**Background**

A county roads department mows banks, ditches and basin edges too steep for ride-on machines. Crews use brushcutters there, which is slow and causes falls. The department is tendering for a radio-controlled tracked lawn mower, worked by one person standing clear of the slope. Depots will maintain it themselves.

**Goals**

- Cut 550 mm wide, with the height set from the transmitter over at least 30 to 130 mm.
- Work on banks of up to 30 degrees, mainly across the slope, with short climbs and descents.
- Travel at 2.5 to 4 km/h on the level, so that the operator can keep pace.
- Work a four-hour shift, with no stop for energy longer than ten minutes.
- Stop travel and cutting if the radio link is lost, or by a control on the machine.
- Let depot staff change the blade and tracks with common hand tools.

**Constraints**

- At most 1,100 mm long, 1,050 mm wide and 650 mm high, to fit the crews' trailers and pass under guard rails.
- At most 180 kg ready to work, set by the trailer ramps.
- Outdoor use in rain, mud and wet clippings, with bumps taken as twice the machine's weight.
- The top must bear 250 N from someone leaning on it during servicing.
- Any on-board battery must suit the depots' 24 V, 10 A chargers.
- Blade guarding and stopping to ISO 5395.
- 1,000 machines a year. Tenders are won near 7,000 euros, so the factory cost should stay under 3,500 euros.
- The maker is a farm-machinery fabricator. It has no budget for press dies or moulds, and skilled welders are scarce, so pieces must locate themselves for welding where they can.

**Design reasoning**

**What the bank asks for**

I size everything at the 180 kg limit. On 30 degrees the slope pulls with 180 × 9.81 × 0.5 = 880 N. A bump at 2 g while the rear wheels carry everything puts 1,770 N on each of them. The machine must also stay upright across the bank, so the tracks go wide.

The blade decides the energy source. At 11 N m and 3,000 rpm it takes 3.5 kW. Half of that over four hours is 7 kWh, or about 46 kg of lithium cells at 150 Wh/kg, a quarter of the mass limit and too much of the cost. A 196 cc petrol engine refuels in minutes, so it drives the blade.

**An engine that rides with its blade**

If the engine were fixed to the chassis, its blade belt would have to follow at least 100 mm of height change. I bolt the engine to the cutting deck instead, with the blade on its crankshaft, and lift the whole unit. That rules out a mechanical track drive from the engine, because the same movement would lie in its path. Hydraulic hoses could follow it, but pumps and motors cost more. Power crosses to the chassis by cable: a belt turns a 28 V, 30 A alternator, which charges two 12 V, 24 Ah lead batteries in series. That gives the 24 V the depots can charge.

Each track has a brushed 350 W gearmotor with a spring brake. Brushless drives would run cooler, but they cost more and nothing in the brief needs them. At 37:1 and 80% efficiency, 1.11 N m becomes 33 N m rated, with 66 N m peak. The track's cords run at a radius of 105 mm on the sprocket, so 81 rpm gives 3.2 km/h. The 30-degree climb needs 880 × 0.105 / 2 = 46 N m a side before rolling drag. That is above rated and below peak, so it suits short climbs only. Rated torque holds about 20 degrees.

**Carrying tracks that hang outside the body**

The deck is 568 mm wide plus its flanges, so the 150 mm tracks stand 780 mm apart between centres. A tube frame with separate panels would mean more pieces and more welding. I let two 3 mm laser-cut walls serve as frame and body, joined by two cross tubes and the rear box. A folded 4 mm beam on each wall carries three wheels, and 8 mm posts take the overhang up to a 40 × 30 rail.

Each wheel turns on two sealed 6204 bearings on a fixed axle. Under the 1,770 N bump the 20 mm journal sees 28 N m, or 35 MPa. The axle slides into a slot in the inner cheek and is bolted at both ends, so wheels come out without spreading the beam. The idler slides 35 mm on an M16 screw to release or tighten the track. There is no suspension.

Wheels and sprockets are sand-cast iron. At 6,000 and 2,000 a year a foundry pattern pays, while milling each from solid would not. The castings carry 2 degrees of draft, and only hubs and bores are machined.

**Lifting the deck level**

The deck hangs on four cranks with 145 mm arms, and a tie rod joins front to rear on each side. A swing of 64 degrees gives cuts of 20 to 150 mm. Vertical screws at the corners would keep the deck level too, but all four must be kept in step, with their threads standing in the clippings.

I estimate the hanging unit at up to 45 kg. With the arms level that is 221 N × 0.145 m = 32 N m a side. The actuator works on a 67 mm lever there, so it pushes with about 480 N, or 960 N in a 2 g bump, against its rated 1,500 N. In about 12 seconds it uses 74 mm of a 75 mm stroke, which leaves little for build error, though the brief's 30 to 130 mm needs only 57. Its self-locking screw holds the height.

Four rigid pin centres in deck and tie rods would fight each other. The rear deck lugs are therefore slotted, giving 2 mm each way.

**Closing in the blade**

The deck is 3 mm S235, folded, with ribs under the engine. Its skirts reach 6 mm below the blade and clear its tips by about 6 mm. A square tube closes each end at the same depth, and rubber flaps hang outside those tubes. Tabs locate the lugs and the ribs halve into each other, which saves welders' time. The blade is 42CrMo4, bent, hardened and ground, and one M10 bolt holds it.

The hood is 1.5 mm DC01, rolled to a 500 mm radius so that no die is needed. A folded channel under its rear edge takes the 250 N lean: 37 N m across the body gives about 100 MPa in the channel alone.

**Leads, water and stopping**

The controls sit in a rear box with drain holes. The batteries in it can give off hydrogen beside the contactor, so a hooded 20 mm vent sits high in each side wall. The bridges' heat passes through an aluminium bar into its steel floor. Conduits leave through grommets high in the bulkhead, and one loose harness loop follows the deck. The panel's leads end in a plug, so the cover lifts away.

Main switch and engine stop each break both the contactor's coil and the control supply, without help from the microcontroller. The ignition relay earths the magneto when it loses power, so a torn harness also stops the engine.

**Building and mending**

The sides are welded first, joined by tubes and tray, then coated. Wheels, gearmotors, sprockets and tracks follow, then cranks and actuators, then the box's contents. The finished deck rises from below and is pinned. Leads, cover and hood go on last. Hood and cover rest on ledges while their 14 M6 bolts go in. Changing the alternator belt means taking off blade, adapter and pan, which I accept to keep the belt clean.

**Check against the brief**

Three things I call for aren't in the model below yet: the flywheel brake, batteries that take the charging current, and the box cover's seal. All three hold up its release.

- **Cut:** met, 550 mm wide and 20 to 150 mm high, against 550 and 30 to 130. The two actuators have no encoders, so whether they keep in step is to be tested.
- **Banks of 30 degrees:** to be tested. With the deck raised I estimate the centre of mass 290 mm up and 281 mm ahead of the rear wheels, so it tips nose-up at about 44 degrees. Sideways it is about 53. Steep banks should be crossed, or climbed in reverse. A hard start tips it sooner, which is why the rear wheels stand so far back, at the price of a longer track: 75 mm further forward, it would tip at about 36 degrees. At peak torque the tracks push with 2 × 66 / 0.105 = 1,260 N. At 162 kg on 30 degrees that tips it like a 42-degree bank, and a lighter machine sooner, so hard starts are still to be tested, and the bridges' current limit lowered if the nose lifts. Grip on wet grass, motor heat on climbs and the engine's oiling when tilted are unproven; the engine's maker must state what tilt it allows.
- **Speed:** met, 3.2 km/h at rated motor speed, within 2.5 to 4.
- **Four-hour shift:** to be tested. Refuelling is quick, but both motors at rated load draw 38 A against the alternator's 30 A, which empties 24 Ah in three hours. Full charging also takes at least 840 W, or 2.7 N m, and with the blade's 11 N m that exceeds the engine's 12 N m peak. The average loads have to be worked out, and alternator and engine sized to them.
- **Stopping:** the circuits are there; the response to radio loss is to be tested. The stop button is a red latching mushroom head, since a flush one is hard to hit in a hurry, and a yellow plate sets it off from the red cover.
- **ISO 5395:** missed. The blade has no clutch or brake, so its run-down time is the main risk. The engine needs a spring-applied flywheel brake that sets whenever the ignition relay loses power, at some cost. Its torque, and the solenoid that holds it off, have to be worked out; then guarding and run-down time are to be tested.
- **Hand tools:** met for the blade, which one bolt holds. Levering on a track with 35 mm of idler slide is to be tested.
- **Size:** met, 955 × 940 mm, and 589 mm high over the hood's cable-tie heads, within 1,100 × 1,050 × 650.
- **Mass:** adding up the pieces gives about 162 kg, under 180; to be weighed.
- **Bumps at 2 g:** the axles' journals meet it, at 35 MPa against about 300 MPa yield for C45. The actuators do only while they share the load: one alone would take 1,920 N, above its 1,500, so their sharing has to be worked out. So does that of post, wall and beam: a rear post alone would see 1,770 N × 97 mm = 172 N m, or 320 MPa against S235's 235, and must be thicker if the others don't relieve it. The stress in the beam's bend is to be tested, above all at the rear wheels, which stand 82 mm behind their posts. So is the idler's inner end, which only bolt friction holds against the track's pull. So are the edges of the track's pockets: a 20 mm wheel that rolls over a 15 mm pocket bears on 2.5 mm a side at most.
- **Leaning load:** to be tested. The channel at the hood's rear edge bears it at about 100 MPa, under the 140 at which DC01 may yield, but the sheet beyond its ends and the rest of the top are unproven.
- **24 V charging:** missed. The voltage suits, and the socket, its leads and fuse and the panel's plug are rated 15 A, since 10 A parts would have no reserve at the charger's full 10 A. But many sealed 24 Ah batteries allow only about 7 A. The batteries must be a kind that accepts the alternator's 30 A, though dearer; which make does, and whether 24 Ah of it fits the pan, has to be worked out.
- **Rain and mud:** missed. The box drains, but rain can come in at its cover's seams. A foam strip must close these, but at the sides the cover's lips give it a face on three stretches only; elsewhere it finds just the sheet's edge, 2 mm from the wall. Lips to fill these gaps have to be worked out. Whether mud clogs the vents is to be tested.
- **Volume and tooling:** met without press dies or moulds; the castings need foundry patterns, and the rubber flaps a steel-rule cutter.
- **Self-locating welds:** partly met. Deck lugs and ribs locate themselves, ledges sit by tabs in notches of the walls' top edge, and pegs through matching holes set the posts and hood lugs, which would otherwise need a jig. Beams and their cheeks, tubes, tension lugs, actuator brackets, the battery pan and the hood's bow still need one.
- **Cost:** not costed; parts and labour must be priced against the 3,500 euros before release. Brushed motors, lead batteries, folded sheet and sand castings serve it.

design.py (build123d, millimetres) builds the pieces and their assembly, and ends with product, the parts list, where each made piece names the folder of its shop programs. Its other words: bodies: what moves as one, the first standing still; joins: how the copies of a body hold; joints: a tree, each at 0 in the pose drawn; loops: pins that close a linkage; couples: gears, screws, belts and cables; rolls: how it runs on the floor; cables: drawn only; order: each copy with the way it comes from, and how far; show: about six seconds of the product at work; along: threaded on before the wire is fixed; yearly: how many are made in a year; spec: the ratings, loads, sizes and flows of such a product; drives: what moves each axis; tools: tool points with their payload. Part 1 of 4:

FILE: design.py
"""Radio-controlled tracked mower, 550 mm cut. x runs to the rear, y to the right, z up from the ground under the middle wheels."""
import math

from build123d import *


SIDES = (-1, 1)  # left, right

# Body
BODY_Y, WALL_T, TOP_Z = 300, 3, 585  # outer face and top edge of the side walls
INNER_Y = BODY_Y - WALL_T
NOSE_X, NOSE_LOW_Z = -460, 277
HOOD_KNEE_X, HOOD_R, HOOD_FALL, HOOD_END_X, HOOD_T, HOOD_LIP, NOSE_LIP = -230, 500, 24, 36, 1.5, 14, 32
NOSE_TOP_Z = TOP_Z - (HOOD_KNEE_X - NOSE_X) * math.tan(math.radians(HOOD_FALL))
BOX_X, PANEL_X, TAIL_X, PANEL_LOW_Z, BOX_LOW_Z, BOX_T = 303, 424, 479, 525, 298, 2
CHIN, KNEE = (-365, 263), (368, 288)  # where the wall steps down to the beam
BULKHEAD_X = BOX_X + BOX_T + 0.5
FRONT_WINDOW_X, SILL_Z, WINDOW_RIM, WINDOW_R = (-438, -81), 347, 26, 10
REAR_WINDOW = ((-61, TOP_Z - WINDOW_RIM), (-38, 381), (42, 381), (136, TOP_Z - WINDOW_RIM))
COPING_X, COPING_W, COPING_LIP = (41, 277), 34, 20  # the folded top edge beside the bay
TIE_HOLE_D, TIE_FOOT, WALL_TIE_X, BUNDLE_TIE_X, WALL_TIE_Z, PILLAR_TIE_Z, STRAP_W, STRAP_T = 6, 1.5, 75, 229, 566, 490, 4.8, 1.2  # cable ties
SKIN_BOLT_IN, LIP_DEPTH, LUG_W, LUG_FOOT = 13, 24, 20, 22  # hood and cover bolts lie this far inside the skin
RIVET_NUT_HOLE, RIVET_NUT_HEAD, FLOAT_HOLE = 9.2, 1.5, 8  # M6 flat-head rivet nut, 9.04 once coated; the hole over it lets a cover shift 1 each way
SKIN_NUT_L, DECK_NUT_L, RIVET_NUT_THREAD = 14, 16.5, 6.5  # for sheet of 0.5 to 3 and of 3 to 5.5
BOW_X, BOW_W, BOW_H, BOW_L = 5, 40, 22, 500  # under the hood's rear edge, where one leans to refuel
SKIN_PLAY = 0.5  # each side, between the rivet nuts' heads and the wall, so that the coated hood and cover drop in
SKIN_Y = INNER_Y - RIVET_NUT_HEAD - SKIN_PLAY
HOOD_BOLT_RUNS, NOSE_BOLT_Z = (-142, 84, 305), 312  # runs count forward from where the hood starts to curve
LEDGE_L, LEDGE_W, LEDGE_T, COVER_LEDGE_X = 20, 12, 6, 412  # hood and cover lie on ledges while their bolts are out
LEDGE_TAB, LUG_PEG = (10, 2.5), (3, 6, 17)  # they locate ledges and hood lugs for welding: length and reach; hole, from the lug's middle, from its leg
HOOD_LEDGE_RUNS = (HOOD_BOLT_RUNS[0] + (LUG_W + LEDGE_L) / 2 + 0.5, 270)  # the rear lug drops in behind the first, which keeps the hood from sliding
VENT_RUN, VENT_PITCH, VENT_COUNT, VENT_Y = 71, 50, 4, 107
VENT_SLOT = ((-24, 10.5), (-5, -10.5), (24, -10.5), (5, 10.5))
VENT_CHEVRON = ((-19, 30), (2, 0), (-19, -30), (-2, -30), (19, 0), (-2, 30))
VENT_ARROW = ((-28, 25), (-6, 0), (-28, -25), (6, -25), (27, 0), (6, 25))
HOOD_TIE_HOLES = ((-94, 262), (82, 262), (318, 262), (318, 0))  # run, y
LAMP_Y, LAMP_Z, LAMP_L, LAMP_H, LAMP_DEEP, LAMP_SCREWS = 172, 377, 124, 28, 12, 106
TUBE_W, TUBE_H, TUBE_WALL, TUBE_R = 40, 30, 2, 3
RAIL_X, RAIL_Z = (-425, BULKHEAD_X), 326
RAIL_Y = INNER_Y - TUBE_W / 2
POST_PEG = (8, 15, 30)  # pegs locate the posts for welding: hole, from the post's middle, under the rail
POST_X, POST_W, POST_T, POST_BEND_R = (-250, 280), 50, 8, 12  # they carry the tracks' overhang from the beam's cheek up to the rail
CLEAR = {3: 3.4, 4: 4.5, 6: 6.6, 8: 9, 10: 11, 16: 17}  # clearance holes
PIN_PLAY, TAB_PLAY = 0.2, 0.3

# Undercarriage
TRACK_Y, TRACK_W, TRACK_LINKS = 390, 150, 35
TREAD_H, CARCASS_T, CORD_IN, EDGE_T, CORD_BAND = 16, 16, 14, 7, 28  # the cords lie CORD_IN from the running face
TREAD_FOOT = ((11, 12), (-14, 12), (-15, 27), (-25, 32), (-25, 50), (-13, 57), (-9, 74), (18, 74), (16, 52), (11, 40))
TREAD_TOP = ((6, 18), (-7, 18), (-8, 32), (-19, 36), (-19, 46), (-5, 52), (-1, 69), (12, 69), (11, 52), (6, 40))
TREAD_SIPES, TREAD_LEAD, TREAD_PHASE = range(25, 65, 7), 0.25, 42  # so phased, the middle wheel is drawn between two pockets; in travel all wheels roll over them
SEAM_LINK, SEAM_W, SEAM_H = 5.5, 6, 6  # the ridge where the track is vulcanised into a ring
CREASE, CREASE_ANGLE = (26, 1.5, 2), 35  # crossed in the skin over each pocket
HORN_Y, HORN_W, HORN_H, POCKET_L, POCKET_W, RIB_W = 18, 14, 20, 32, 15, 20
WHEEL_R, WHEEL_W = 82, 20
WHEEL_RIM, WHEEL_WEB, WHEEL_HUB_D, WHEEL_HUB_L = 7, 7, 62, 40
AXLE_Z = TREAD_H + CARCASS_T + WHEEL_R
WHEEL_X = (-312, 0, 362)  # idler, middle, rear, which stands well back against tipping nose-up
SPROCKET_AT, SPROCKET_R, SPROCKET_W, SPROCKET_RIM, SPROCKET_WEB = (147, 319), 91, 20, 10, 12
TEETH, TOOTH_H, TOOTH_FOOT, TOOTH_TIP, TOOTH_W = 11, 12, 26, 14, 13
SPROCKET_WINDOW, SPROCKET_WINDOWS = ((30, 0), (66, -42), (76, 0), (66, 42)), 4
SPROCKET_HUB_D, SPROCKET_HUB_Z, SPROCKET_GRIP = 46, (-24, 10), (42, 13)  # the hub's inner end is turned, to hold it by
DRAFT = 2  # degrees on the castings
BEARING_BORE, BEARING_D, BEARING_W, BEARING_SHOULDER = 20, 47, 14, 41  # 6204
BEARING_SEAT_D, JOURNAL_D = BEARING_D - 0.015, BEARING_BORE - 0.02  # M7 for the turning outer rings, between shoulder and circlip; the inner rings slide on and are clamped
CIRCLIP_GROOVE_D, CIRCLIP_GROOVE_W, CIRCLIP_T = 49.5, 1.85, 1.75  # DIN 472 47
AXLE_D, AXLE_BOLT, AXLE_CORE, AXLE_MOUTH, AXLE_TAP, AXLE_DRILL, SLEEVE_PLAY, SLEEVE_EDGE = 25, 8, 6.8, 8.8, 20, 26, 0.1, 0.3
SPIGOT_D, SPIGOT_L, SPIGOT_PLAY, DROP_OUT_FLARE = 14, 4, 0.5, 6  # the axle's inner end lies in a slot of the cheek, and stops short of the washer with any shim
SHIM_T, SHIM_BARB = 1, 0.3  # the fork is wider than the wheel set by a shim, which is chosen to suit and pushed in afterwards
AXLE_WASHER = (23, 4)  # DIN 6340 M8, hardened: it bridges the cheek's slot
BEAM_T, BEAM_Y, BEAM_TOP_Z, BEAM_LOW_Z, BEAM_LEG_Z, BEAM_X = 4, 430, 175, 72, 257, (-290, 360)
WHEEL_SET_L = 2 * (BEAM_Y - BEAM_T - TRACK_Y)  # from the axle's shoulder to the end of its sleeve
BEAM_CHEEK_Y = TRACK_Y - WHEEL_SET_L / 2 - SHIM_T - BEAM_T / 2
POST_H, POST_FOOT = RAIL_Z - TUBE_H / 2 - BEAM_TOP_Z + POST_BEND_R, BEAM_CHEEK_Y - BEAM_T / 2 - INNER_Y  # the post's bend starts at the wall's lower edge, and its foot ends on the cheek
BEAM_ENDS, BEAM_END_R, BEAM_LEG_X = ((-368, 122), (-342, BEAM_LOW_Z), (373, BEAM_LOW_Z), (393, 122)), 35, -170
WHEEL_SLOT_W, WHEEL_MOUTH_R, WHEEL_SLOTS = 24, 10, ((-400, -175), (-75, 75), (255, 475))
IDLER_SLOT_X, IDLER_TRAVEL = (-338, -218), 35
SHOE_T, SHOE_X, SHOE_H, SHOE_OUT, SHOE_TIP = 3, (-18, 42), 54, 40, 18  # x from the idler's axle
TENSION_D, TENSION_L, TENSION_OUT, TENSION_NUT_H = 16, 140, 21, 8
TENSION_LUG_X, TENSION_LUG_T = -183, 8

# Gearmotors
MOTOR_OFFSET, MOTOR_LEAN, MOTOR_D, MOTOR_HOLE_D = 81, 63, 96, 112
MOTOR_Y = (158, 170, 186, 292)  # brake, end shield, can, gearbox spigot
GEARBOX_R, GEARBOX_FOOT, GEARBOX_BOLT_R, GEARBOX_BOLT_ANGLES = 74, 5, 62, (83, 150, -150, -83)
DRIVE_SHAFT_D, DRIVE_KEY = 20, (6, 6, 25, 3.5, 2.8)  # DIN 6885: width, height, length, depth in shaft and hub
SLIP = 0.04  # a keyed shaft is this much under its bore
MOTOR_NM, MOTOR_RPM, GEAR_RATIO, GEAR_YIELD = 1.11, 3000, 37, 0.8  # 350 W

# Lift
PIVOT_X, PIVOT_PIN, LINK_PIN = (-310, 80), 12, 8
CRANK_Y, CRANK_T, CRANK_ARM, CRANK_DROP = 244, 6, 145, 10  # CRANK_DROP: degrees under the highest cut
TIE_ARM, PUSH_ARM = (135, 133), (72, 111)  # radius and angle from the lower arm
LOWER_ARM = ((-28, -14, 25), (0, -28, 25), (105, -28, 60), (160, -14, 13), (160, 15, 13), (135, 15, 13), (112, 3, 30), (42, 3, 25))  # x, y, corner radius
FRONT_ARM = ((14, 26, 30), (-12, 78, 8), (-70, 86, 15), (-88, 117, 11), (-110, 100, 11), (-92, 42, 30))
REAR_ARM = ((12, 20, 30), (-24, 50, 20), (-60, 72, 20), (-86, 118, 11), (-111, 101, 11), (-58, 4, 30))
CHEEK_OUTLINE, CHEEK_Y, CHEEK_T = ((-101, 62), (-88, 45), (-14, 38), (-11, 81), (-76, 92), (-89, 86)), 307, 4
SPACERS, SPACER_D, SPACER_TENON = ((-78, 73), (-58, 56)), 14, 8
HUB_D, HUB_COLLAR_D, HUB_Y = 28, 34, (213.5, 253.5)  # a bush in each end
PIVOT_BUSH, DECK_BUSH = (12, 18, 20, 24, 3), (12, 14, 10, 20, 2)  # bore, outside, length, flange, flange thickness
BUSH_PRESS = 0.04  # over the reamed seat
DECK_LUG_T, DECK_LUG_W, DECK_LUG_R, DECK_LUG_TAB = 8, 64, 17, 30
DECK_FLOAT = 2  # each way: sideways between bush and crank, and lengthwise in the rear lugs, whose spacing the tie rods would otherwise fight
DECK_LUG_Y = CRANK_Y - CRANK_T / 2 - DECK_FLOAT - DECK_BUSH[4] - DECK_LUG_T / 2
ACTUATOR_AT, ACTUATOR_Y, ACTUATOR_EYE_W, ACTUATOR_ROD_D, ACTUATOR_MOTOR_OFF = (-69, 392), 285, 19, 20, 41
ACTUATOR_X = (16, 34, 120, 165, 171)  # from the rear pin: gear case, its end, motor's end, tube's end, cap's end
ACTUATOR_TUBE, ACTUATOR_FLUTE, ACTUATOR_SOCKET_L, ACTUATOR_BEADS = (36, 38, 5), (3, 9), 10, (3, 9, 80)  # width, height, corner; radius, pitch; beads count from the gear case
LEAD_NOTCH, LEAD_NOTCH_Z = (16, 9), 8  # where the lead leaves the gear case
ACTUATOR_TIP_D, ACTUATOR_TIP_L = 15, 24
BRACKET_T, BRACKET_Y = 3, 273.5
FORK_W, FORK_SLOT, FORK_L, FORK_THREAD = 16, 32, 48, 16  # DIN 71752 8 x 32
TIE_D, TIE_THREAD, TIE_THREAD_L, TIE_IN = 10, 8, 24, 14
TIE_L = PIVOT_X[1] - PIVOT_X[0] - 2 * (FORK_L - TIE_IN)
CUT_RANGE = (20, 150)
CRANK_SWING = math.degrees(math.asin((CUT_RANGE[1] - CUT_RANGE[0]) / CRANK_ARM))
CUT_Z = CUT_RANGE[1] - CRANK_ARM * math.sin(math.radians(CRANK_DROP))

# Deck: x from the crankshaft, z from the top face
ENGINE_X, DECK_OVER_CUT = 27, 120
DECK_Z = CUT_Z + DECK_OVER_CUT
DECK_T, DECK_L, DECK_W, SKIRT_H, SKIRT_FLANGE = 3, 572, 568, 126, 21  # the flange keeps a knock from bending the skirt into the blade
END_L, END_LEAN = (70, 110), (15, 35)  # front, rear: the ends lean out, and hold their flaps beyond the blade's reach
TOE_BAR_W, TOE_BAR_WALL, TOE_BAR_X = 20, 2, (-303, 348)  # with the skirts they close the blade's plane all round, to 6 below it (ISO 5395)
DECK_RIB_H, LONG_RIB_Y, CROSS_RIB_X = 45, 135, -122  # they keep the engine's rocking on the deck above its working speed
ENGINE_BOLT_R, ENGINE_BOLT_ANGLES, ENGINE_PILOT_D = 101.5, (60, 180, 300), 60  # three M8 on a 203 circle
CRANKSHAFT_D, CRANKSHAFT_END, CRANKSHAFT_KEY, SHOULDER_Z = 25, -82, (8, 7, 50, 4, 3.3), -11
FUEL_CAP_AT, FUEL_CAP_D, FUEL_CAP_Z, FUEL_WELL_Z = (104, -96), 62, (256, 279), 228
STARTER_R, STARTER_ANGLE, STARTER_D, STARTER_NOSE_D, STARTER_Z, STARTER_STUD_Z = 126, -60, 58, 44, (45, 140), 120  # its pinion meets the flywheel's ring gear
SHROUD = ((160, -185, 138, 122, 70), (178, -192, 143, 130, 75), (222, -186, 142, 128, 75), (243, -164, 130, 113, 70), (250, -140, 116, 98, 65))  # z, front, rear, half width, corner
RECOIL_R, RECOIL_H, CYLINDER_Z = 88, 22, 100
BELT_Z, BELT_W, BELT_H, BELT_PITCH_IN, BELT_ANGLE, BELT_SPAN = -25, 9.7, 8, 2, 38, 202  # XPZ 662
ENGINE_PULLEY_D, ALTERNATOR_PULLEY_D, PULLEY_W, PULLEY_L, GROOVE_DEPTH = 100, 63, 16, 22, 11  # ISO 4183 SPZ
ENGINE_PULLEY_HUB, ALTERNATOR_PULLEY_HUB = 44, 30
ALTERNATOR_D, ALTERNATOR_H, ALTERNATOR_EAR_Y, ALTERNATOR_EAR_T, ALTERNATOR_SLIDE = 104, 118, 64, 6, 20
ALTERNATOR_SHAFT_D, ALTERNATOR_KEY = 15, (5, 5, 16, 3, 2.3)
DRAW_Z, DRAW_BOSS_X, DRAW_TAP, DRAW_BOLT_L = 14, 54, 30, 35  # a bolt draws the alternator back along its slots to tighten the belt
DRAW_LUG_X, DRAW_LUG_T, DRAW_LUG_W, DRAW_LUG_TAB = 269, 6, 36, 20
CARRIAGE_HEAD, CARRIAGE_NECK = (20, 4.8), 2.8  # ISO 8678 M8: the square neck runs in the deck's slot, so one spanner does from above
ADAPTER_D, ADAPTER_FLANGE_D, ADAPTER_FLANGE_T, DOWEL_D, DOWEL_L, DOWEL_R = 42, 74, 10, 8, 14, 26
CUT_D, BLADE_T, BLADE_W, BLADE_FLAT, BLADE_RAMP, BLADE_DROP, BLADE_BEND_R = 550, 4, 50, 60, 40, 14, 12
EDGE_L, EDGE_ANGLE, WING_X, WING_W, WING_ANGLE = 110, 25, (180, 266), 28, 30
BLADE_SEAT_Z = -DECK_OVER_CUT + BLADE_DROP + BLADE_T
ADAPTER_L = SHOULDER_Z - PULLEY_L - BLADE_SEAT_Z
PAN_T, PAN_X, PAN_Y, PAN_H, PAN_FLANGE, PAN_BOLT_X, PAN_BOLT_Y = 1.5, (-64, 256), 102, 54, 26, (-20, 200), 116
COWL_T, COWL_X, COWL_Y, COWL_H, COWL_FOOT, COWL_BOLT_X, COWL_BOLT_Y = 2, (140, 263), 80, 140, 24, (155, 248), 93
ARCH_W, ARCH_H = 60, 30  # for a spanner on the alternator's nuts
HARNESS_CLIP_AT, RELAY_AT, RELAY_SIZE, RELAY_TAB, RELAY_TAB_T = (190, 96), (216, 60), (26, 28, 28), 12, 2  # their bolts in the cowl's left wall
REGULATOR_AT, REGULATOR_SIZE, REGULATOR_SCREWS = (218, 102), (84, 60, 30), 68
FLAP_T, FLAP_W, FLAP_TOP, FLAP_LEAVES, FLAP_TEETH, FLAP_TOOTH_H, FLAP_BOLT_PITCH, FLAP_BOLTS = 4, 552, 16, 6, 20, 14, 160, 4
FLAP_BOLT_DOWN, FLAP_HANG = (40, 60), (92, 105)  # front, rear; both hang below the blade, outside the toe bars
STRIP_T, STRIP_W = 2, 26

# Rear box
COVER_FRONT_Z, BULKHEAD_Z, TRAY_LIP = 565, 581, 22  # the cover laps the tray, and no lead passes through it
COVER_BOLTS = (75, 40, 169)  # along the top, the panel and the back
CONDUIT_AT, GROMMET = (274, 545), (30, 24, 37, 2.2)  # y, z; hole, bore, flange, its thickness
HARNESS_AT, GLAND_D, SPARE_AT, SPARE_D = (-224, 512), 25, (250, 500), 16
LOOM_CLIPS_AT = ((177, 508), (-170, 525))  # their screws' tips stand out into the bay, as do the receiver's
PANEL_PITCH, PANEL_DOWN, BUTTON_D, METER_D = 80, 30, 16, 28
STOP_PLATE, STOP_HEAD_D = (44, 1), 30  # the yellow plate sets the red button off from the red cover
SOCKET_BODY, SOCKET_SCREWS = (26, 18), 40
DRAIN_D, DRAIN_Y = 6, 286  # for rain that comes in at the cover's seams
BOX_VENT_AT, BOX_VENT_D, BOX_VENT_BORE, BOX_VENT_HOOD = (330, 560), 24, 20, (34, 15)  # in each wall, for the batteries' hydrogen
FLOOR_Z, BOX_MID_X = BOX_LOW_Z + BOX_T, 391
BATTERY_SIZE, BATTERY_POST, STUD_Y, STUD_L = (77, 181, 170), (26, 74), 105, 198
BAR_W, BAR_H, BAR_L, BAR_PAD_T = 40, 15, 240, 2
BATTERY_ROOM, BATTERY_PAN_T, BATTERY_PAN_H, LINER_H = (159, 185), 1.5, 20, 15  # lined with foam, which gives for batteries up to 183 x 78
BOARD_SIZE, BOARD_T, BOARD_Y, BOARD_HOLE_IN = (150, 150), 1.6, 198, 6
SINK_X, SINK_L, SINK_W, SINK_H, SINK_SCREW_PITCH, SINK_FLOOR_SCREWS, PAD_T = -31, 148, 40, 10, 69, 70, 0.5  # a bar between the bridges and the box's floor
STANDOFF_H, STANDOFF_TAP, STANDOFF_STUD = SINK_H + 2 * PAD_T, 7.5, 6
UNIT_X, UNIT_Y, UNIT_SCREWS, UNIT_STUDS, UNIT_STUD_H = (380, 424, 458), (-170, -245), 52, 22, 10
SWITCH_SIZE, BREAKER_SIZE, FUSE_SIZE = (44, 58), (32, 36), (20, 24)  # width and height of contactor and starter solenoid, breakers and fuse holders
RECEIVER_AT, RECEIVER_SCREWS, RECEIVER_SIZE = (-10, 527), 18, (46, 28, 15)
PLUGS = {"plus": (-2, 0), "minus": (14, 0), "left motor": (-67, 35.5), "right motor": (-67, -35.5), "left lift": (68, -16), "right lift": (68, -34), "left brake": (14, 68), "right brake": (26, 68),
         "solenoid": (43, 68), "engine": (56, 68), "receiver": (69, 24), "panel": (48, -67), "lamps": (24, -69)}  # on the board

# Cables
MAINS_D, POWER_D, MOTOR_LEAD_D, LIFT_LEAD_D, LAMP_LEAD_D, SIGNAL_D, AERIAL_D, HARNESS_D, BUNDLE_D, PLUG_H = 8, 6, 12, 8, 6, 4, 2, 16, 21, 7
CORE_D, SOCKET_CORE_D, LOOM_D, COVER_LOOM_D, CABLE_BEND = 2, 3, 6, 8, 3  # a bend's radius is so many diameters
LOOM_CLIP, HARNESS_CLIP, CLIP_LEGS = (LOOM_D, 1.2, 10, 11, 4), (HARNESS_D, 2.8, 15, 19, 6), 2.4  # P-clips: cable, wall, width, from cable to screw, screw
COVER_PLUG_AT, COVER_PLUG_SIZE = (372, 223, 497), (54, 20, 34)
HOOD_PLUG_AT, HOOD_PLUG_SIZE = (130, 278, 568), (44, 14, 12)

# Standard parts
PITCH = {3: 0.5, 4: 0.7, 6: 1, 8: 1.25, 10: 1.5, 12: 1.75, 16: 2}
FLANGE_HEAD = {4: (7, 4.6, 10, 0.9), 6: (10, 6.6, 14.2, 1.1), 8: (13, 8.1, 18, 1.2), 10: (15, 9.2, 22.3, 1.5)}  # flats, height, flange, rim
PAN_HEAD = {3: (5.6, 2.4), 4: (8, 3.1)}
CLEVIS = {8: (14, 3, 2, 3.5, 1.6, 36), 12: (20, 4, 3.2, 5.5, 2.5, 45)}  # head, its height, cross hole, from the end, clip wire, clip length
WASHER = {8: (8.4, 16, 1.6), 12: (13, 24, 2.5)}  # ISO 7089

ON = (Align.CENTER, Align.CENTER, Align.MIN)
UNDER = (Align.CENTER, Align.CENTER, Align.MAX)


# ---------------------------------------------------------------- geometry

def polar(radius, angle, centre=(0, 0)):
    return centre[0] + radius * math.cos(math.radians(angle)), centre[1] + radius * math.sin(math.radians(angle))


def outline(points, radii=0, plane=Plane.XY):
    """A polygon with rounded corners: one radius for all, or one for each."""
    radii = radii if isinstance(radii, (tuple, list)) else [radii] * len(points)
    turning = sum(a[0] * b[1] - a[1] * b[0] for a, b in zip(points, [*points[1:], points[0]]))
    with BuildSketch(plane) as sketch:
        Polygon(*(points if turning > 0 else points[::-1]), align=None)
        for point, radius in zip(points, radii):
            if radius:
                fillet(sketch.vertices().sort_by_distance((*point, 0))[0], radius)
    return sketch.sketch


def folded(points, thickness, plane, radii=None):
    """The section of a folded sheet whose metal lies left of the points. The inside radius is one thickness unless given."""
    face = [Vector(p) for p in points]
    ways = [(b - a).normalized() for a, b in zip(face, face[1:])]
    lefts = [Vector(-w.Y, w.X) for w in (ways[0], *ways, ways[-1])]
    back = [p + (a + b) * (thickness / (1 + a.dot(b))) for p, a, b in zip(face, lefts, lefts[1:])]
    radii = radii or [thickness] * (len(points) - 2)
    convex = [a.cross(b).Z > 0 for a, b in zip(ways, ways[1:])]
    face_radii = [0, *(r + thickness * c for r, c in zip(radii, convex)), 0]
    back_radii = [0, *(r + thickness * (not c) for r, c in zip(radii, convex)), 0]
    return outline([(p.X, p.Y) for p in face + back[::-1]], face_radii + back_radii[::-1], plane)


def half_section(points, radii=0):
    """Radius and height of a round piece, to revolve about z."""
    return outline(points, radii, Plane.XZ)


def upright(x, y, z, turn=0):
    """A plate that stands lengthwise: its y is up, turned by turn as seen from the left."""
    return Location(Plane((x, y, z), x_dir=(math.cos(math.radians(turn)), 0, math.sin(math.radians(turn))), z_dir=(0, -1, 0)))


def outward(side, x, y, z, turn=0):
    """z points away from the middle of the mower, on that side."""
    return Location(Plane((x, side * y, z), x_dir=(math.cos(math.radians(turn)), 0, math.sin(math.radians(turn))), z_dir=(0, side, 0)))


def inward(side, x, y, z, turn=0):
    return outward(side, x, y, z, turn) * Rot(180, 0, 0)


def facing(way, x, y, z):
    """z points to the front (-1) or the rear (1), y is up."""
    return Location(Plane((x, y, z), x_dir=(0, way, 0), z_dir=(way, 0, 0)))


def hood_plane(run):
    """The hood's outer face, run forward of where it starts to curve: x to the rear, z out of the metal."""
    start = HOOD_KNEE_X + HOOD_R * math.tan(math.radians(HOOD_FALL / 2))
    fall = min(max(run / HOOD_R, 0), math.radians(HOOD_FALL))
    rear, up = Vector(math.cos(fall), 0, math.sin(fall)), Vector(-math.sin(fall), 0, math.cos(fall))
    return Plane(Vector(start, 0, TOP_Z - HOOD_R) + up * HOOD_R - rear * (run - fall * HOOD_R), x_dir=rear, z_dir=up)


COVER_LINE = ((BOX_X, TOP_Z), (PANEL_X, TOP_Z), (TAIL_X, PANEL_LOW_Z), (TAIL_X, BOX_LOW_Z))


def cover_plane(face):
    """The cover's top (0), panel (1) or back (2), from its upper edge: x runs on down the cover, z out of the metal."""
    (x0, z0), (x1, z1) = COVER_LINE[face:face + 2]
    way = Vector(x1 - x0, 0, z1 - z0).normalized()
    return Plane((x0, 0, z0), x_dir=way, z_dir=way.cross(Vector(0, 1, 0)))


def tie_depth(sheet, bundle):
    """From the sheet's outer face to the middle of a tied cable."""
    return sheet + TIE_FOOT + 0.5 + bundle / 2


def panel_place(number):
    """The seven panel devices, from the left."""
    return Location(cover_plane(1)) * Pos(PANEL_DOWN, (number - 3) * PANEL_PITCH)


NOSE_PLANE = Plane((NOSE_X, 0, NOSE_BOLT_Z), x_dir=(0, 0, 1), z_dir=(-1, 0, 0))
LUG_SAG = (0, LUG_W ** 2 / (8 * HOOD_R), 0, 0)  # the second lug is a chord of the curve
HOOD_SEATS = [Location(plane) * Pos(0, 0, -sag) for plane, sag in zip((*map(hood_plane, HOOD_BOLT_RUNS), NOSE_PLANE), LUG_SAG)]
COVER_SEATS = [Location(cover_plane(face)) * Pos(along, 0) for face, along in enumerate(COVER_BOLTS)]
SKIN_BOLTS = [((seat * Pos(0, 0, -SKIN_BOLT_IN)).position.X, (seat * Pos(0, 0, -SKIN_BOLT_IN)).position.Z) for seat in HOOD_SEATS + COVER_SEATS]
LEDGE_SEATS = [Location(hood_plane(run)) * Pos(0, 0, -HOOD_T) for run in HOOD_LEDGE_RUNS] + [Pos(COVER_LEDGE_X, 0, TOP_Z - BOX_T)]
MOTOR_AT = polar(MOTOR_OFFSET, MOTOR_LEAN, SPROCKET_AT)
GEARBOX_BOLTS = [polar(GEARBOX_BOLT_R, MOTOR_LEAN + angle, SPROCKET_AT) for angle in GEARBOX_BOLT_ANGLES]
DECK_PINS = [polar(CRANK_ARM, -CRANK_DROP, (x, RAIL_Z)) for x in PIVOT_X]
TIE_PINS = [polar(TIE_ARM[0], TIE_ARM[1] - CRANK_DROP, (x, RAIL_Z)) for x in PIVOT_X]


def push_pin(drop):
    return polar(PUSH_ARM[0], PUSH_ARM[1] - drop, (PIVOT_X[0], RAIL_Z))


def actuator_length(drop):
    return math.dist(push_pin(drop), ACTUATOR_AT)


PUSH_PIN = push_pin(CRANK_DROP)
ACTUATOR_TILT = math.degrees(math.atan2(ACTUATOR_AT[1] - PUSH_PIN[1], ACTUATOR_AT[0] - PUSH_PIN[0]))


def track_path():
    """The line of the track's cords, forward over the sprocket: (centre, radius, angle on, angle off, straight that follows) for each wheel it wraps."""
    wheels = [(SPROCKET_AT, SPROCKET_R + CORD_IN), ((WHEEL_X[0], AXLE_Z), WHEEL_R + CORD_IN), ((WHEEL_X[2], AXLE_Z), WHEEL_R + CORD_IN)]
    runs = []
    for (a, ra), (b, rb) in zip(wheels, wheels[1:] + wheels[:1]):
        span = math.dist(a, b)
        runs.append((math.degrees(math.atan2(b[1] - a[1], b[0] - a[0]) - math.acos((ra - rb) / span)) % 360, math.sqrt(span ** 2 - (ra - rb) ** 2)))
    return [(centre, radius, runs[k - 1][0], runs[k - 1][0] + (runs[k][0] - runs[k - 1][0]) % 360, runs[k][1]) for k, (centre, radius) in enumerate(wheels)]


TRACK_PATH = track_path()
TRACK_L = sum(radius * math.radians(off - on) + straight for _, radius, on, off, straight in TRACK_PATH)
TRACK_PITCH = TRACK_L / TRACK_LINKS
SPROCKET_TURN = TRACK_PATH[0][2] + math.degrees(TREAD_PHASE / TRACK_PATH[0][1])


def track_place(link):
    """That many links along the cords from a sprocket pocket: x along the track, y across, z outward."""
    run = (TREAD_PHASE + link * TRACK_PITCH) % TRACK_L
    for centre, radius, on, off, straight in TRACK_PATH:
        wrap = radius * math.radians(off - on)
        if run <= wrap + straight:
            angle = on + math.degrees(min(run, wrap) / radius)
            x, z = polar(max(run - wrap, 0), angle + 90, polar(radius, angle, centre))
            (ox, oz), (ax, az) = polar(1, angle), polar(1, angle - 90)
            return Location(Plane((x, 0, z - AXLE_Z), x_dir=(ax, 0, az), z_dir=(ox, 0, oz)))
        run -= wrap + straight


# ---------------------------------------------------------------- chassis

def make_left_wall():
    """The outer face lies on y = 0."""
    window_drop = WINDOW_RIM / math.cos(math.radians(HOOD_FALL))
    window_knee_x = HOOD_KNEE_X + WINDOW_RIM * math.tan(math.radians(HOOD_FALL / 2))
    window_low_z = TOP_Z - window_drop - (HOOD_KNEE_X - FRONT_WINDOW_X[0]) * math.tan(math.radians(HOOD_FALL))
    edge = [(NOSE_X, NOSE_TOP_Z), (NOSE_X, NOSE_LOW_Z), CHIN, (BEAM_X[0] - 40, BEAM_TOP_Z), (BEAM_X[1], BEAM_TOP_Z), (KNEE[0], BEAM_LEG_Z), KNEE, *COVER_LINE[:0:-1], (HOOD_KNEE_X, TOP_Z)]
    window = [(FRONT_WINDOW_X[0], SILL_Z), (FRONT_WINDOW_X[1], SILL_Z), (FRONT_WINDOW_X[1], TOP_Z - WINDOW_RIM), (window_knee_x, TOP_Z - WINDOW_RIM), (FRONT_WINDOW_X[0], window_low_z)]
    relief = 3 * WALL_T
    with BuildPart() as wall:
        extrude(outline(edge, (3, 16, 5, 5, 5, 5, 3, 3, 4, 4, HOOD_R), Plane.XZ), amount=-WALL_T)
        with BuildSketch(Plane.XZ):
            add(outline(window, (WINDOW_R, 4, WINDOW_R, HOOD_R - WINDOW_RIM, 5)))
            add(outline(REAR_WINDOW, (WINDOW_R, WINDOW_R, 2 * WINDOW_R, 6)))
            with Locations(MOTOR_AT):
                Circle(MOTOR_HOLE_D / 2)
            with Locations(*GEARBOX_BOLTS):
                Circle(CLEAR[8] / 2)
            with Locations(*SKIN_BOLTS):
                Circle(FLOAT_HOLE / 2)
            with Locations((WALL_TIE_X, WALL_TIE_Z), (BUNDLE_TIE_X, WALL_TIE_Z)):
                Circle(TIE_HOLE_D / 2)
            with Locations(*[(x, RAIL_Z) for x in PIVOT_X]):
                Circle((PIVOT_PIN + 2 * PIN_PLAY) / 2)
            with Locations(ACTUATOR_AT):
                Circle((LINK_PIN + 2 * PIN_PLAY) / 2)
            with Locations(BOX_VENT_AT):
                Circle(BOX_VENT_D / 2 + 0.1)
            with Locations(*[(x + way * POST_PEG[1], RAIL_Z - TUBE_H / 2 - POST_PEG[2]) for x in POST_X for way in SIDES]):
                Circle(POST_PEG[0] / 2)
            for seat, fall in zip(LEDGE_SEATS, (0, HOOD_FALL, 0)):
                with Locations((seat.position.X, seat.position.Z)):
                    Rectangle(LEDGE_TAB[0] + TAB_PLAY, 2 * LEDGE_T, rotation=fall)  # a notch, on whose floor the ledge's tab lies
            with Locations((sum(COPING_X) / 2, TOP_Z)):
                Rectangle(COPING_X[1] - COPING_X[0] + 2 * WALL_T, 2 * relief)
        extrude(amount=-WALL_T, mode=Mode.SUBTRACT)
        coping = [(COPING_W, TOP_Z - COPING_LIP), (COPING_W, TOP_Z), (0, TOP_Z), (0, TOP_Z - relief)]
        extrude(folded(coping, WALL_T, Plane.YZ.offset(COPING_X[0])), amount=COPING_X[1] - COPING_X[0])
    return wall.part


def make_right_wall():
    with BuildPart() as wall:
        mirror(make_left_wall(), about=Plane.XZ)
    return wall.part


def beam_side(top):
    """Outline of the beam's outer flange and inner cheek."""
    return outline([(BEAM_X[0], top), *BEAM_ENDS, (BEAM_X[1], top)], (0, *[BEAM_END_R] * 4, 0))


def make_left_beam():
    """The leg that lies on the wall is at y = 0."""
    reach, root = BEAM_Y - BODY_Y, 2.5 * BEAM_T
    section = [(0, BEAM_TOP_Z + root), (0, BEAM_TOP_Z - BEAM_T), (BEAM_T - reach, BEAM_TOP_Z - BEAM_T), (BEAM_T - reach, BEAM_TOP_Z - root)]
    leg = [(BEAM_X[0], BEAM_TOP_Z + root), (BEAM_X[1], BEAM_TOP_Z + root), (KNEE[0], BEAM_LEG_Z), (BEAM_LEG_X, BEAM_LEG_Z)]
    with BuildPart() as beam:
        extrude(folded(section[::-1], BEAM_T, Plane.YZ.offset(BEAM_X[0])), amount=BEAM_X[1] - BEAM_X[0])
        with BuildSketch(Plane.XZ):
            add(outline(leg, (0, 0, 4, 20)))
            with Locations(SPROCKET_AT):
                Circle(GEARBOX_R + 6, mode=Mode.SUBTRACT)
        extrude(amount=BEAM_T)
        with BuildSketch(Plane.XZ.offset(reach)):
            add(beam_side(BEAM_TOP_Z - root))
            with Locations(*[(x, AXLE_Z) for x in WHEEL_X[1:]]):
                Circle(CLEAR[8] / 2, mode=Mode.SUBTRACT)
            with Locations((sum(IDLER_SLOT_X) / 2, AXLE_Z)):
                SlotCenterToCenter(IDLER_SLOT_X[1] - IDLER_SLOT_X[0], CLEAR[8], mode=Mode.SUBTRACT)
        extrude(amount=-BEAM_T)
        with BuildSketch(Plane.XY.offset(BEAM_TOP_Z)):
            for start, end in WHEEL_SLOTS:
                with Locations(((start + end) / 2, BODY_Y - TRACK_Y)):
                    RectangleRounded(end - start, WHEEL_SLOT_W, 5)
        extrude(amount=-BEAM_T, mode=Mode.SUBTRACT)
        fillet(beam.edges().filter_by(Axis.Z).sort_by_distance((BEAM_X[1], BODY_Y - TRACK_Y - WHEEL_SLOT_W / 2, BEAM_TOP_Z))[0], WHEEL_MOUTH_R)
    return beam.part


def make_right_beam():
    with BuildPart() as beam:
        mirror(make_left_beam(), about=Plane.XZ)
    return beam.part


def make_beam_cheek():
    """The axles slide into flared slots: the idler's from the front, the others from below until they bear on their slots' ends."""
    slot = SPIGOT_D + SPIGOT_PLAY
    mouths = [((IDLER_SLOT_X[1], AXLE_Z), IDLER_SLOT_X[1] - IDLER_SLOT_X[0], 180), *[((x, AXLE_Z), AXLE_Z - BEAM_LOW_Z - 2 * DROP_OUT_FLARE, -90) for x in WHEEL_X[1:]]]
    with BuildPart() as cheek:
        with BuildSketch():
            add(beam_side(BEAM_TOP_Z - BEAM_T))
            for end, straight, turn in mouths:
                half = [(0, slot / 2), (straight, slot / 2), (straight + 6 * DROP_OUT_FLARE, slot / 2 + 3 * DROP_OUT_FLARE)]
                with Locations(Location(end, turn)):
                    Circle(slot / 2, mode=Mode.SUBTRACT)
                    add(outline(half + [(x, -y) for x, y in half[::-1]]), mode=Mode.SUBTRACT)
        extrude(amount=BEAM_T / 2, both=True)
    return cheek.part


def make_wall_post():
    """A knee: it hangs under z = 0 with the wall's inner face on y = 0, and its foot reaches out under the beam to the cheek."""
    with BuildPart() as post:
        extrude(folded([(POST_FOOT, -POST_H), (0, -POST_H), (0, 0)], POST_T, Plane.YZ, [POST_BEND_R]), amount=POST_W / 2, both=True)
        with Locations(*[outward(1, way * POST_PEG[1], 0, -POST_PEG[2]) for way in SIDES]):
            Hole(POST_PEG[0] / 2, POST_T)
    return post.part


def make_ledge():
    """The cover lies on z = 0; the tab at +y lies in the wall's notch."""
    with BuildPart() as ledge:
        Box(LEDGE_L, LEDGE_W, LEDGE_T, align=UNDER)
        with Locations((0, LEDGE_W / 2, 0)):
            Box(LEDGE_TAB[0], 2 * LEDGE_TAB[1], LEDGE_T, align=UNDER)
    return ledge.part


def make_tension_lug():
    """Its foot lies on y = 0."""
    with BuildPart() as lug:
        with BuildSketch():
            add(outline([(-SHOE_H / 2, 0), (SHOE_H / 2, 0), (TENSION_D, SHOE_OUT), (-TENSION_D, SHOE_OUT)], (0, 0, 6, 6)))
            with Locations((0, TENSION_OUT)):
                Circle(CLEAR[TENSION_D] / 2, mode=Mode.SUBTRACT)
        extrude(amount=TENSION_LUG_T / 2, both=True)
    return lug.part


def make_tube(length):
    with BuildPart() as tube:
        with BuildSketch(Plane.YZ):
            RectangleRounded(TUBE_W, TUBE_H, TUBE_R)
            RectangleRounded(TUBE_W - 2 * TUBE_WALL, TUBE_H - 2 * TUBE_WALL, TUBE_R - TUBE_WALL, mode=Mode.SUBTRACT)
        extrude(amount=length)
    return tube.part


def make_side_rail():
    with BuildPart() as rail:
        add(make_tube(RAIL_X[1] - RAIL_X[0]))
        with BuildSketch(Plane.XZ):
            with Locations(*[(x - RAIL_X[0], 0) for x in PIVOT_X]):
                Circle((PIVOT_PIN + PIN_PLAY) / 2)
        extrude(amount=TUBE_W, both=True, mode=Mode.SUBTRACT)
    return rail.part


CROSS_TUBE_L = (2 * (INNER_Y - TUBE_W), 2 * INNER_Y)  # front, rear
TUBE_VENT_D = 6


def make_cross_tube(length):
    with BuildPart() as tube:
        add(make_tube(length))
        with Locations((length / 2, 0, 0)):
            Cylinder(TUBE_VENT_D / 2, TUBE_H, align=UNDER, mode=Mode.SUBTRACT)  # vent and drain
    return tube.part


def make_front_tube():
    return make_cross_tube(CROSS_TUBE_L[0])


def make_rear_tube():
    return make_cross_tube(CROSS_TUBE_L[1])


def make_actuator_bracket():
    """The pin is at the origin."""
    foot = RAIL_Z + TUBE_H / 2 - ACTUATOR_AT[1]
    with BuildPart() as bracket:
        with BuildSketch():
            add(outline([(-11, foot), (32, foot), (9, 12), (-11, 12)], (0, 0, 9, 9)))
            Circle((LINK_PIN + 2 * PIN_PLAY) / 2, mode=Mode.SUBTRACT)
        extrude(amount=BRACKET_T / 2, both=True)
    return bracket.part


BOARD_HOLES = [(sx * (BOARD_SIZE[0] / 2 - BOARD_HOLE_IN), sy * (BOARD_SIZE[1] / 2 - BOARD_HOLE_IN)) for sx in (-1, 0, 1) for sy in (-1, 0, 1) if sx or sy]
BOARD = Pos(BOX_MID_X, BOARD_Y, FLOOR_Z + STANDOFF_H) * Rot(0, 0, 180)
STANDOFFS_AT = [(BOX_MID_X - x, BOARD_Y - y) for x, y in BOARD_HOLES]
SINK_SCREWS_AT = [(BOX_MID_X - SINK_X, BOARD_Y + side * SINK_FLOOR_SCREWS / 2) for side in SIDES]
UNITS_AT = (CONTACTOR_AT, MAIN_BREAKER_AT, CONTROL_FUSE_AT, SOLENOID_AT, CHARGE_BREAKER_AT, SOCKET_FUSE_AT) = [(x, y) for y in UNIT_Y for x in UNIT_X]
UNIT_HOLES = [(x, y + side * UNIT_SCREWS / 2) for x, y in UNITS_AT for side in SIDES]
RECEIVER_HOLES = [(RECEIVER_AT[0] + side * RECEIVER_SCREWS / 2, RECEIVER_AT[1]) for side in SIDES]


def make_box_tray():
    """Floor and bulkhead of the box. The holes of standoffs, receiver and clips are tapped."""
    back = TAIL_X - BOX_T - 0.5
    with BuildPart() as tray:
        extrude(folded([(BULKHEAD_X, BULKHEAD_Z), (BULKHEAD_X, BOX_LOW_Z), (back, BOX_LOW_Z), (back, BOX_LOW_Z + TRAY_LIP)], BOX_T, Plane.XZ), amount=INNER_Y, both=True)
        with BuildSketch(Plane.YZ.offset(BULKHEAD_X)):
            with Locations(*[(side * CONDUIT_AT[0], CONDUIT_AT[1]) for side in SIDES]):
                Circle(GROMMET[0] / 2)
            with Locations(HARNESS_AT):
                Circle(GLAND_D / 2 + 0.15)
            with Locations(SPARE_AT):
                Circle(SPARE_D / 2 + 0.1)
            with Locations(*RECEIVER_HOLES):
                Circle(1.5)
            with Locations(*LOOM_CLIPS_AT):
                Circle(2)
        extrude(amount=BOX_T, mode=Mode.SUBTRACT)
        with BuildSketch(Plane.XY.offset(BOX_LOW_Z)):
            with Locations(*[(BOX_MID_X, side * STUD_Y) for side in SIDES]):
                Circle(CLEAR[6] / 2)
            with Locations(*STANDOFFS_AT):
                Circle(1.5)
            with Locations(*UNIT_HOLES, *SINK_SCREWS_AT):
                Circle(CLEAR[4] / 2)
            with Locations(*[(BOX_MID_X, side * DRAIN_Y) for side in SIDES]):
                Circle(DRAIN_D / 2)
        extrude(amount=BOX_T, mode=Mode.SUBTRACT)
    return tray.part


# ---------------------------------------------------------------- hood and cover

def make_hood():
    section = [(HOOD_END_X, TOP_Z - HOOD_LIP), (HOOD_END_X, TOP_Z), (HOOD_KNEE_X, TOP_Z), (NOSE_X, NOSE_TOP_Z), (NOSE_X, NOSE_LOW_Z + 8), (NOSE_X + NOSE_LIP, NOSE_LOW_Z + 8)]
    with BuildPart() as hood:
        extrude(folded(section, HOOD_T, Plane.XZ, (HOOD_T, HOOD_R - HOOD_T, HOOD_T, HOOD_T)), amount=SKIN_Y, both=True)
        for row in range(VENT_COUNT):
            with BuildSketch(hood_plane(VENT_RUN + row * VENT_PITCH)):
                add(outline([(x, VENT_Y + y) for x, y in VENT_SLOT]))
                mirror(about=Plane.XZ)
                add(outline(VENT_ARROW if row == VENT_COUNT - 1 else VENT_CHEVRON))
            extrude(amount=5, both=True, mode=Mode.SUBTRACT)
        for run, y in HOOD_TIE_HOLES:
            with BuildSketch(hood_plane(run)):
                with Locations((0, y)):
                    Circle(TIE_HOLE_D / 2)
            extrude(amount=5, both=True, mode=Mode.SUBTRACT)
        for seat in HOOD_SEATS:
            with BuildSketch(Plane(seat)):
                with GridLocations(2 * LUG_PEG[1], 2 * (SKIN_Y - LUG_PEG[2]), 2, 2):
                    Circle(LUG_PEG[0] / 2)
            extrude(amount=5, both=True, mode=Mode.SUBTRACT)
        with BuildSketch(Plane.YZ.offset(NOSE_X)):
            with Locations(*[(side * LAMP_Y, LAMP_Z) for side in SIDES]):
                Circle(6.5)  # for the lamp's leads
                with GridLocations(LAMP_SCREWS, 0, 2, 1):
                    Circle(CLEAR[4] / 2)
        extrude(amount=HOOD_T, mode=Mode.SUBTRACT)
    return hood.part


def make_hood_lug():
    """An angle: its foot lies under z = 0, the leg's outer face on y = 0."""
    with BuildPart() as lug:
        extrude(folded([(0, -LIP_DEPTH), (0, 0), (-LUG_FOOT, 0)], HOOD_T, Plane.YZ), amount=LUG_W / 2, both=True)
        fillet(lug.edges().filter_by(Axis.Y).group_by(Axis.Z)[0], 6)
        with Locations(*[(way * LUG_PEG[1], -LUG_PEG[2], 0) for way in SIDES]):
            Hole(LUG_PEG[0] / 2, HOOD_T)
        with Locations(outward(1, 0, 0, HOOD_T - SKIN_BOLT_IN)):
            Hole(RIVET_NUT_HOLE / 2, HOOD_T)
    return lug.part


def make_hood_bow():
    """A channel whose web lies under z = 0."""
    with BuildPart() as bow:
        extrude(folded([(BOW_W / 2, -BOW_H), (BOW_W / 2, 0), (-BOW_W / 2, 0), (-BOW_W / 2, -BOW_H)], HOOD_T, Plane.XZ), amount=BOW_L / 2, both=True)
    return bow.part


COVER_LIPS = ((50, 95), (26, 55), (26, 190))  # from and to, along the top, the panel and the back


def make_box_cover():
    relief = 3 * BOX_T
    with BuildPart() as cover:
        extrude(folded([*COVER_LINE[::-1], (BOX_X, COVER_FRONT_Z)], BOX_T, Plane.XZ), amount=-SKIN_Y)
        for face, (start, end) in enumerate(COVER_LIPS):
            plane = cover_plane(face)
            with BuildSketch(plane):
                with Locations(((start + end) / 2, SKIN_Y)):
                    Rectangle(end - start + 2 * BOX_T, 2 * relief)
            extrude(amount=-BOX_T, mode=Mode.SUBTRACT)
            across = Plane(plane.from_local_coords((start, 0, 0)), x_dir=plane.y_dir, z_dir=plane.x_dir)
            extrude(folded([(SKIN_Y, -LIP_DEPTH), (SKIN_Y, 0), (SKIN_Y - relief, 0)], BOX_T, across), amount=end - start)
        with BuildSketch(Plane.XZ.offset(-SKIN_Y)):
            with Locations(*SKIN_BOLTS[len(HOOD_SEATS):]):
                Circle(RIVET_NUT_HOLE / 2)
        extrude(amount=BOX_T, mode=Mode.SUBTRACT)
        mirror(about=Plane.XZ)
        with BuildSketch(Plane(panel_place(3))):
            with GridLocations(0, PANEL_PITCH, 1, 5):
                Circle(BUTTON_D / 2 + 0.15)
            with Locations((0, -3 * PANEL_PITCH)):
                Circle(METER_D / 2 + 0.25)
            with Locations((0, 3 * PANEL_PITCH)):
                RectangleRounded(SOCKET_BODY[1] + 0.5, SOCKET_BODY[0] + 0.5, 2)
                with GridLocations(0, SOCKET_SCREWS, 1, 2):
                    Circle(CLEAR[3] / 2)
        extrude(amount=-BOX_T, mode=Mode.SUBTRACT)
    return cover.part

# ---------------------------------------------------------------- running gear

def make_tread_block():
    """One T-shaped block of the tread; z = 0 is the line of the cords."""
    face = CARCASS_T - CORD_IN
    with BuildPart() as block:
        loft([outline(TREAD_FOOT, plane=Plane.XY.offset(face - 3)).face(), outline(TREAD_TOP, plane=Plane.XY.offset(face + TREAD_H)).face()], ruled=True)
        with Locations(*[(0, y, face + TREAD_H) for y in TREAD_SIPES]):
            Box(60, 1.5, 2, mode=Mode.SUBTRACT)
    return block.part


def make_track():
    """Steel-corded rubber track; the middle wheel's axle is at the origin."""
    face, half = CARCASS_T - CORD_IN, TRACK_W / 2
    right = [(CORD_BAND, -CORD_IN), (half, face - EDGE_T), (half, face), (RIB_W / 2 + 1, face), (RIB_W / 2, face + 2)]
    section = right + [(-y, z) for y, z in right[::-1]]
    with BuildPart() as horn:
        with BuildSketch(Plane.XY.offset(2 - CORD_IN)):
            Rectangle(20, HORN_W)
        with BuildSketch(Plane.XY.offset(-CORD_IN - HORN_H)):
            Rectangle(11, HORN_W - 5)
        loft()
    block = make_tread_block()
    with BuildPart() as track:
        for (x, z), radius, on, off, straight in TRACK_PATH:
            axis = Axis((x, 0, z - AXLE_Z), (0, -1, 0))
            planes = []
            for angle in (on, off):
                (px, pz), (ax, az) = polar(radius, angle, (x, z - AXLE_Z)), polar(1, angle + 90)
                planes.append(Plane((px, 0, pz), x_dir=(0, -1, 0), z_dir=(ax, 0, az)))
            revolve(outline(section, plane=planes[0]), axis, off - on)
            extrude(outline(section, plane=planes[1]), amount=straight)
        with Locations(*[track_place(link) for link in range(TRACK_LINKS)]):
            Box(POCKET_L, POCKET_W, 2 * CORD_IN, align=UNDER, mode=Mode.SUBTRACT)
        for side in SIDES:
            with Locations(*[track_place(link) * Pos(0, 0, face + 2) * Rot(0, 0, side * CREASE_ANGLE) for link in range(TRACK_LINKS)]):
                Box(*CREASE, mode=Mode.SUBTRACT)
        with Locations(*[track_place(link + 0.5) * Pos(0, side * HORN_Y) for link in range(TRACK_LINKS) for side in SIDES]):
            add(horn.part)
        with Locations(*[track_place(step / 2 + TREAD_LEAD) * Rot(0, 0, 180 * step) for step in range(2 * TRACK_LINKS)]):
            add(block)
        with Locations(track_place(SEAM_LINK) * Pos(0, 0, face)):
            Box(SEAM_W, TRACK_W, SEAM_H, align=ON)
        split(bisect_by=Plane.XY.offset(-AXLE_Z))  # the ground presses the blocks flat
    return track.part


def wheel_casting(stock=0):
    """The wheel before it is bored; stock stands on the hub's open end."""
    lean, inside = math.tan(math.radians(DRAFT)), WHEEL_R - WHEEL_RIM
    hub, web, rim = WHEEL_HUB_L / 2, WHEEL_WEB / 2, WHEEL_W / 2
    upper = [(WHEEL_R - lean * rim, rim), (inside, rim), (inside - 1, web), (WHEEL_HUB_D / 2 + lean * (hub - web), web)]
    points = [(WHEEL_R, 0), *upper, (WHEEL_HUB_D / 2 - lean * stock, hub + stock), (0, hub + stock), (0, -hub), (WHEEL_HUB_D / 2, -hub), *[(r, -z) for r, z in upper[::-1]]]
    with BuildPart() as casting:
        revolve(half_section(points, (0, 1.5, 2, 3, 4, 0, 0, 0, 2, 4, 3, 2, 1.5)), Axis.Z)
    return casting.part


def make_wheel():
    hub, seat = WHEEL_HUB_L / 2, BEARING_SEAT_D / 2
    bore = [(0, -hub), (BEARING_SHOULDER / 2, -hub), (BEARING_SHOULDER / 2, -BEARING_W), (seat, -BEARING_W), (seat, BEARING_W), (CIRCLIP_GROOVE_D / 2, BEARING_W),
            (CIRCLIP_GROOVE_D / 2, BEARING_W + CIRCLIP_GROOVE_W), (seat, BEARING_W + CIRCLIP_GROOVE_W), (seat, hub - 1), (seat + 1, hub), (0, hub)]
    with BuildPart() as wheel:
        add(wheel_casting())
        revolve(half_section(bore), Axis.Z, mode=Mode.SUBTRACT)
    return wheel.part


def sprocket_casting(stock=0):
    """The sprocket before it is turned; stock stands on both ends of the hub."""
    lean, inside = math.tan(math.radians(DRAFT)), SPROCKET_R - SPROCKET_RIM
    (low, high), web, rim, hub = SPROCKET_HUB_Z, SPROCKET_WEB / 2, SPROCKET_W / 2, SPROCKET_HUB_D / 2
    upper = [(SPROCKET_R - lean * rim, rim), (inside, rim), (inside - 1, web), (hub + 1, web)]
    points = [(SPROCKET_R, 0), *upper, (hub + 0.5 - lean * stock, high + stock), (0, high + stock), (0, low - stock), (hub - lean * stock, low - stock), *[(r, -z) for r, z in upper[::-1]]]
    tooth = [(SPROCKET_R - 4, -TOOTH_FOOT / 2), (SPROCKET_R + TOOTH_H, -TOOTH_TIP / 2), (SPROCKET_R + TOOTH_H, TOOTH_TIP / 2), (SPROCKET_R - 4, TOOTH_FOOT / 2)]
    with BuildPart() as casting:
        revolve(half_section(points, (0, 1.5, 1, 3, 3, 0, 0, 0, 0, 3, 3, 1, 1.5)), Axis.Z)
        with BuildSketch():
            with PolarLocations(0, TEETH):
                add(outline(tooth, (0, 3, 3, 0)))
        extrude(amount=TOOTH_W / 2, both=True, taper=DRAFT)
        with BuildSketch():
            with PolarLocations(0, SPROCKET_WINDOWS, start_angle=-SPROCKET_TURN):
                add(outline(SPROCKET_WINDOW, (14, 7, 80, 7)))
        extrude(amount=web + 1, both=True, taper=-DRAFT, mode=Mode.SUBTRACT)
    return casting.part


def keyed_bore(diameter, key, low, high):
    """A bore with lead-in chamfers and a keyway on +x."""
    r = diameter / 2
    with BuildPart() as bore:
        revolve(half_section([(0, low), (r + 0.5, low), (r, low + 0.5), (r, high - 0.5), (r + 0.5, high), (0, high)]), Axis.Z)
        with Locations((0, 0, low)):
            Box(r + key[4], key[0], high - low, align=(Align.MIN, Align.CENTER, Align.MIN))
    return bore.part


def make_sprocket():
    grip, low, shoulder = SPROCKET_GRIP[0] / 2, SPROCKET_HUB_Z[0], SPROCKET_HUB_Z[0] + SPROCKET_GRIP[1]
    with BuildPart() as sprocket:
        add(sprocket_casting())
        revolve(half_section([(grip - 0.5, low), (grip, low + 0.5), (grip, shoulder), (SPROCKET_HUB_D, shoulder), (SPROCKET_HUB_D, low)]), Axis.Z, mode=Mode.SUBTRACT)
        add(keyed_bore(DRIVE_SHAFT_D, DRIVE_KEY, *SPROCKET_HUB_Z), mode=Mode.SUBTRACT)
    return sprocket.part


AXLE_SHOULDER = -WHEEL_SET_L / 2
AXLE_ENDS = (AXLE_SHOULDER - SPIGOT_L, WHEEL_SET_L / 2 - 0.3)  # the sleeve stands proud, so that the bolt clamps the bearings
AXLE_SPIGOT = ((SPIGOT_D / 2 - 0.5, AXLE_ENDS[0]), (SPIGOT_D / 2, AXLE_ENDS[0] + 0.5), (SPIGOT_D / 2, AXLE_SHOULDER), (AXLE_D / 2 - 1, AXLE_SHOULDER), (AXLE_D / 2, AXLE_SHOULDER + 1))
AXLE_PROFILE = ((AXLE_D / 2, -BEARING_W), (JOURNAL_D / 2, -BEARING_W), (JOURNAL_D / 2, BEARING_W),
                ((BEARING_BORE - SLEEVE_PLAY) / 2, BEARING_W + 1), ((BEARING_BORE - SLEEVE_PLAY) / 2, AXLE_ENDS[1] - 1), (BEARING_BORE / 2 - 1, AXLE_ENDS[1]))


def make_axle():
    mouth, major, core = AXLE_MOUTH / 2, AXLE_BOLT / 2, AXLE_CORE / 2
    tapped = [(mouth, 0), (major, mouth - major), (major, AXLE_TAP), (core, AXLE_TAP), (core, AXLE_DRILL - core * math.tan(math.radians(20))), (0, AXLE_DRILL)]
    with BuildPart() as axle:
        revolve(half_section([*AXLE_SPIGOT, *AXLE_PROFILE, *[(r, AXLE_ENDS[1] - depth) for r, depth in tapped], *[(r, AXLE_ENDS[0] + depth) for r, depth in tapped[::-1]]]), Axis.Z)
    return axle.part


SLEEVE_L = WHEEL_SET_L / 2 - BEARING_W


def make_axle_sleeve():
    with BuildPart() as sleeve:
        Cylinder(AXLE_D / 2, SLEEVE_L, align=ON)
        Hole(BEARING_BORE / 2)
        chamfer(sleeve.edges().filter_by(GeomType.CIRCLE), SLEEVE_EDGE)
    return sleeve.part


def make_tension_shoe():
    """The axle bolt is at the origin, the beam's face on z = 0."""
    (front, rear), half, root = SHOE_X, SHOE_H / 2, 2 * SHOE_T + 1
    with BuildPart() as shoe:
        extrude(folded([(front, 0), (rear, 0), (rear, SHOE_OUT)], SHOE_T, Plane.XZ), amount=half - root, both=True)
        extrude(folded([(-half, SHOE_OUT), (-half, 0), (half, 0), (half, SHOE_OUT)], SHOE_T, Plane.YZ.offset(front)), amount=rear - root - 1 - front)
        extrude(outline([(front, root), (rear - root - SHOE_TIP, SHOE_OUT), (front, SHOE_OUT)], plane=Plane.XZ), amount=half, both=True, mode=Mode.SUBTRACT)
        Hole(CLEAR[8] / 2, SHOE_T)
        with Locations(facing(1, rear, 0, TENSION_OUT)):
            Hole(TENSION_D / 2 + 0.15, SHOE_T)
    return shoe.part


# ---------------------------------------------------------------- lift

def make_crank(driven):
    """The pivot is at the origin, the lower arm along x."""
    corners = LOWER_ARM + (FRONT_ARM if driven else REAR_ARM)
    with BuildPart() as crank:
        with BuildSketch():
            add(outline([corner[:2] for corner in corners], [corner[2] for corner in corners]))
            Circle((HUB_D + 2 * PIN_PLAY) / 2, mode=Mode.SUBTRACT)
            with Locations((CRANK_ARM, 0)):
                Circle((PIVOT_PIN + PIN_PLAY) / 2, mode=Mode.SUBTRACT)
            with Locations(polar(*TIE_ARM), *([polar(*PUSH_ARM), *SPACERS] if driven else [])):
                Circle((LINK_PIN + PIN_PLAY) / 2, mode=Mode.SUBTRACT)
        extrude(amount=CRANK_T / 2, both=True)
    return crank.part


def make_front_crank():
    return make_crank(True)


def make_rear_crank():
    return make_crank(False)


def make_crank_cheek():
    with BuildPart() as cheek:
        with BuildSketch():
            add(outline(CHEEK_OUTLINE, 5))
            with Locations(*SPACERS):
                Circle((LINK_PIN + PIN_PLAY) / 2, mode=Mode.SUBTRACT)
            with Locations(polar(*PUSH_ARM)):
                Circle((LINK_PIN + 2 * PIN_PLAY) / 2, mode=Mode.SUBTRACT)
        extrude(amount=CHEEK_T / 2, both=True)
    return cheek.part


SPACER_L = CHEEK_Y - CHEEK_T / 2 - CRANK_Y - CRANK_T / 2
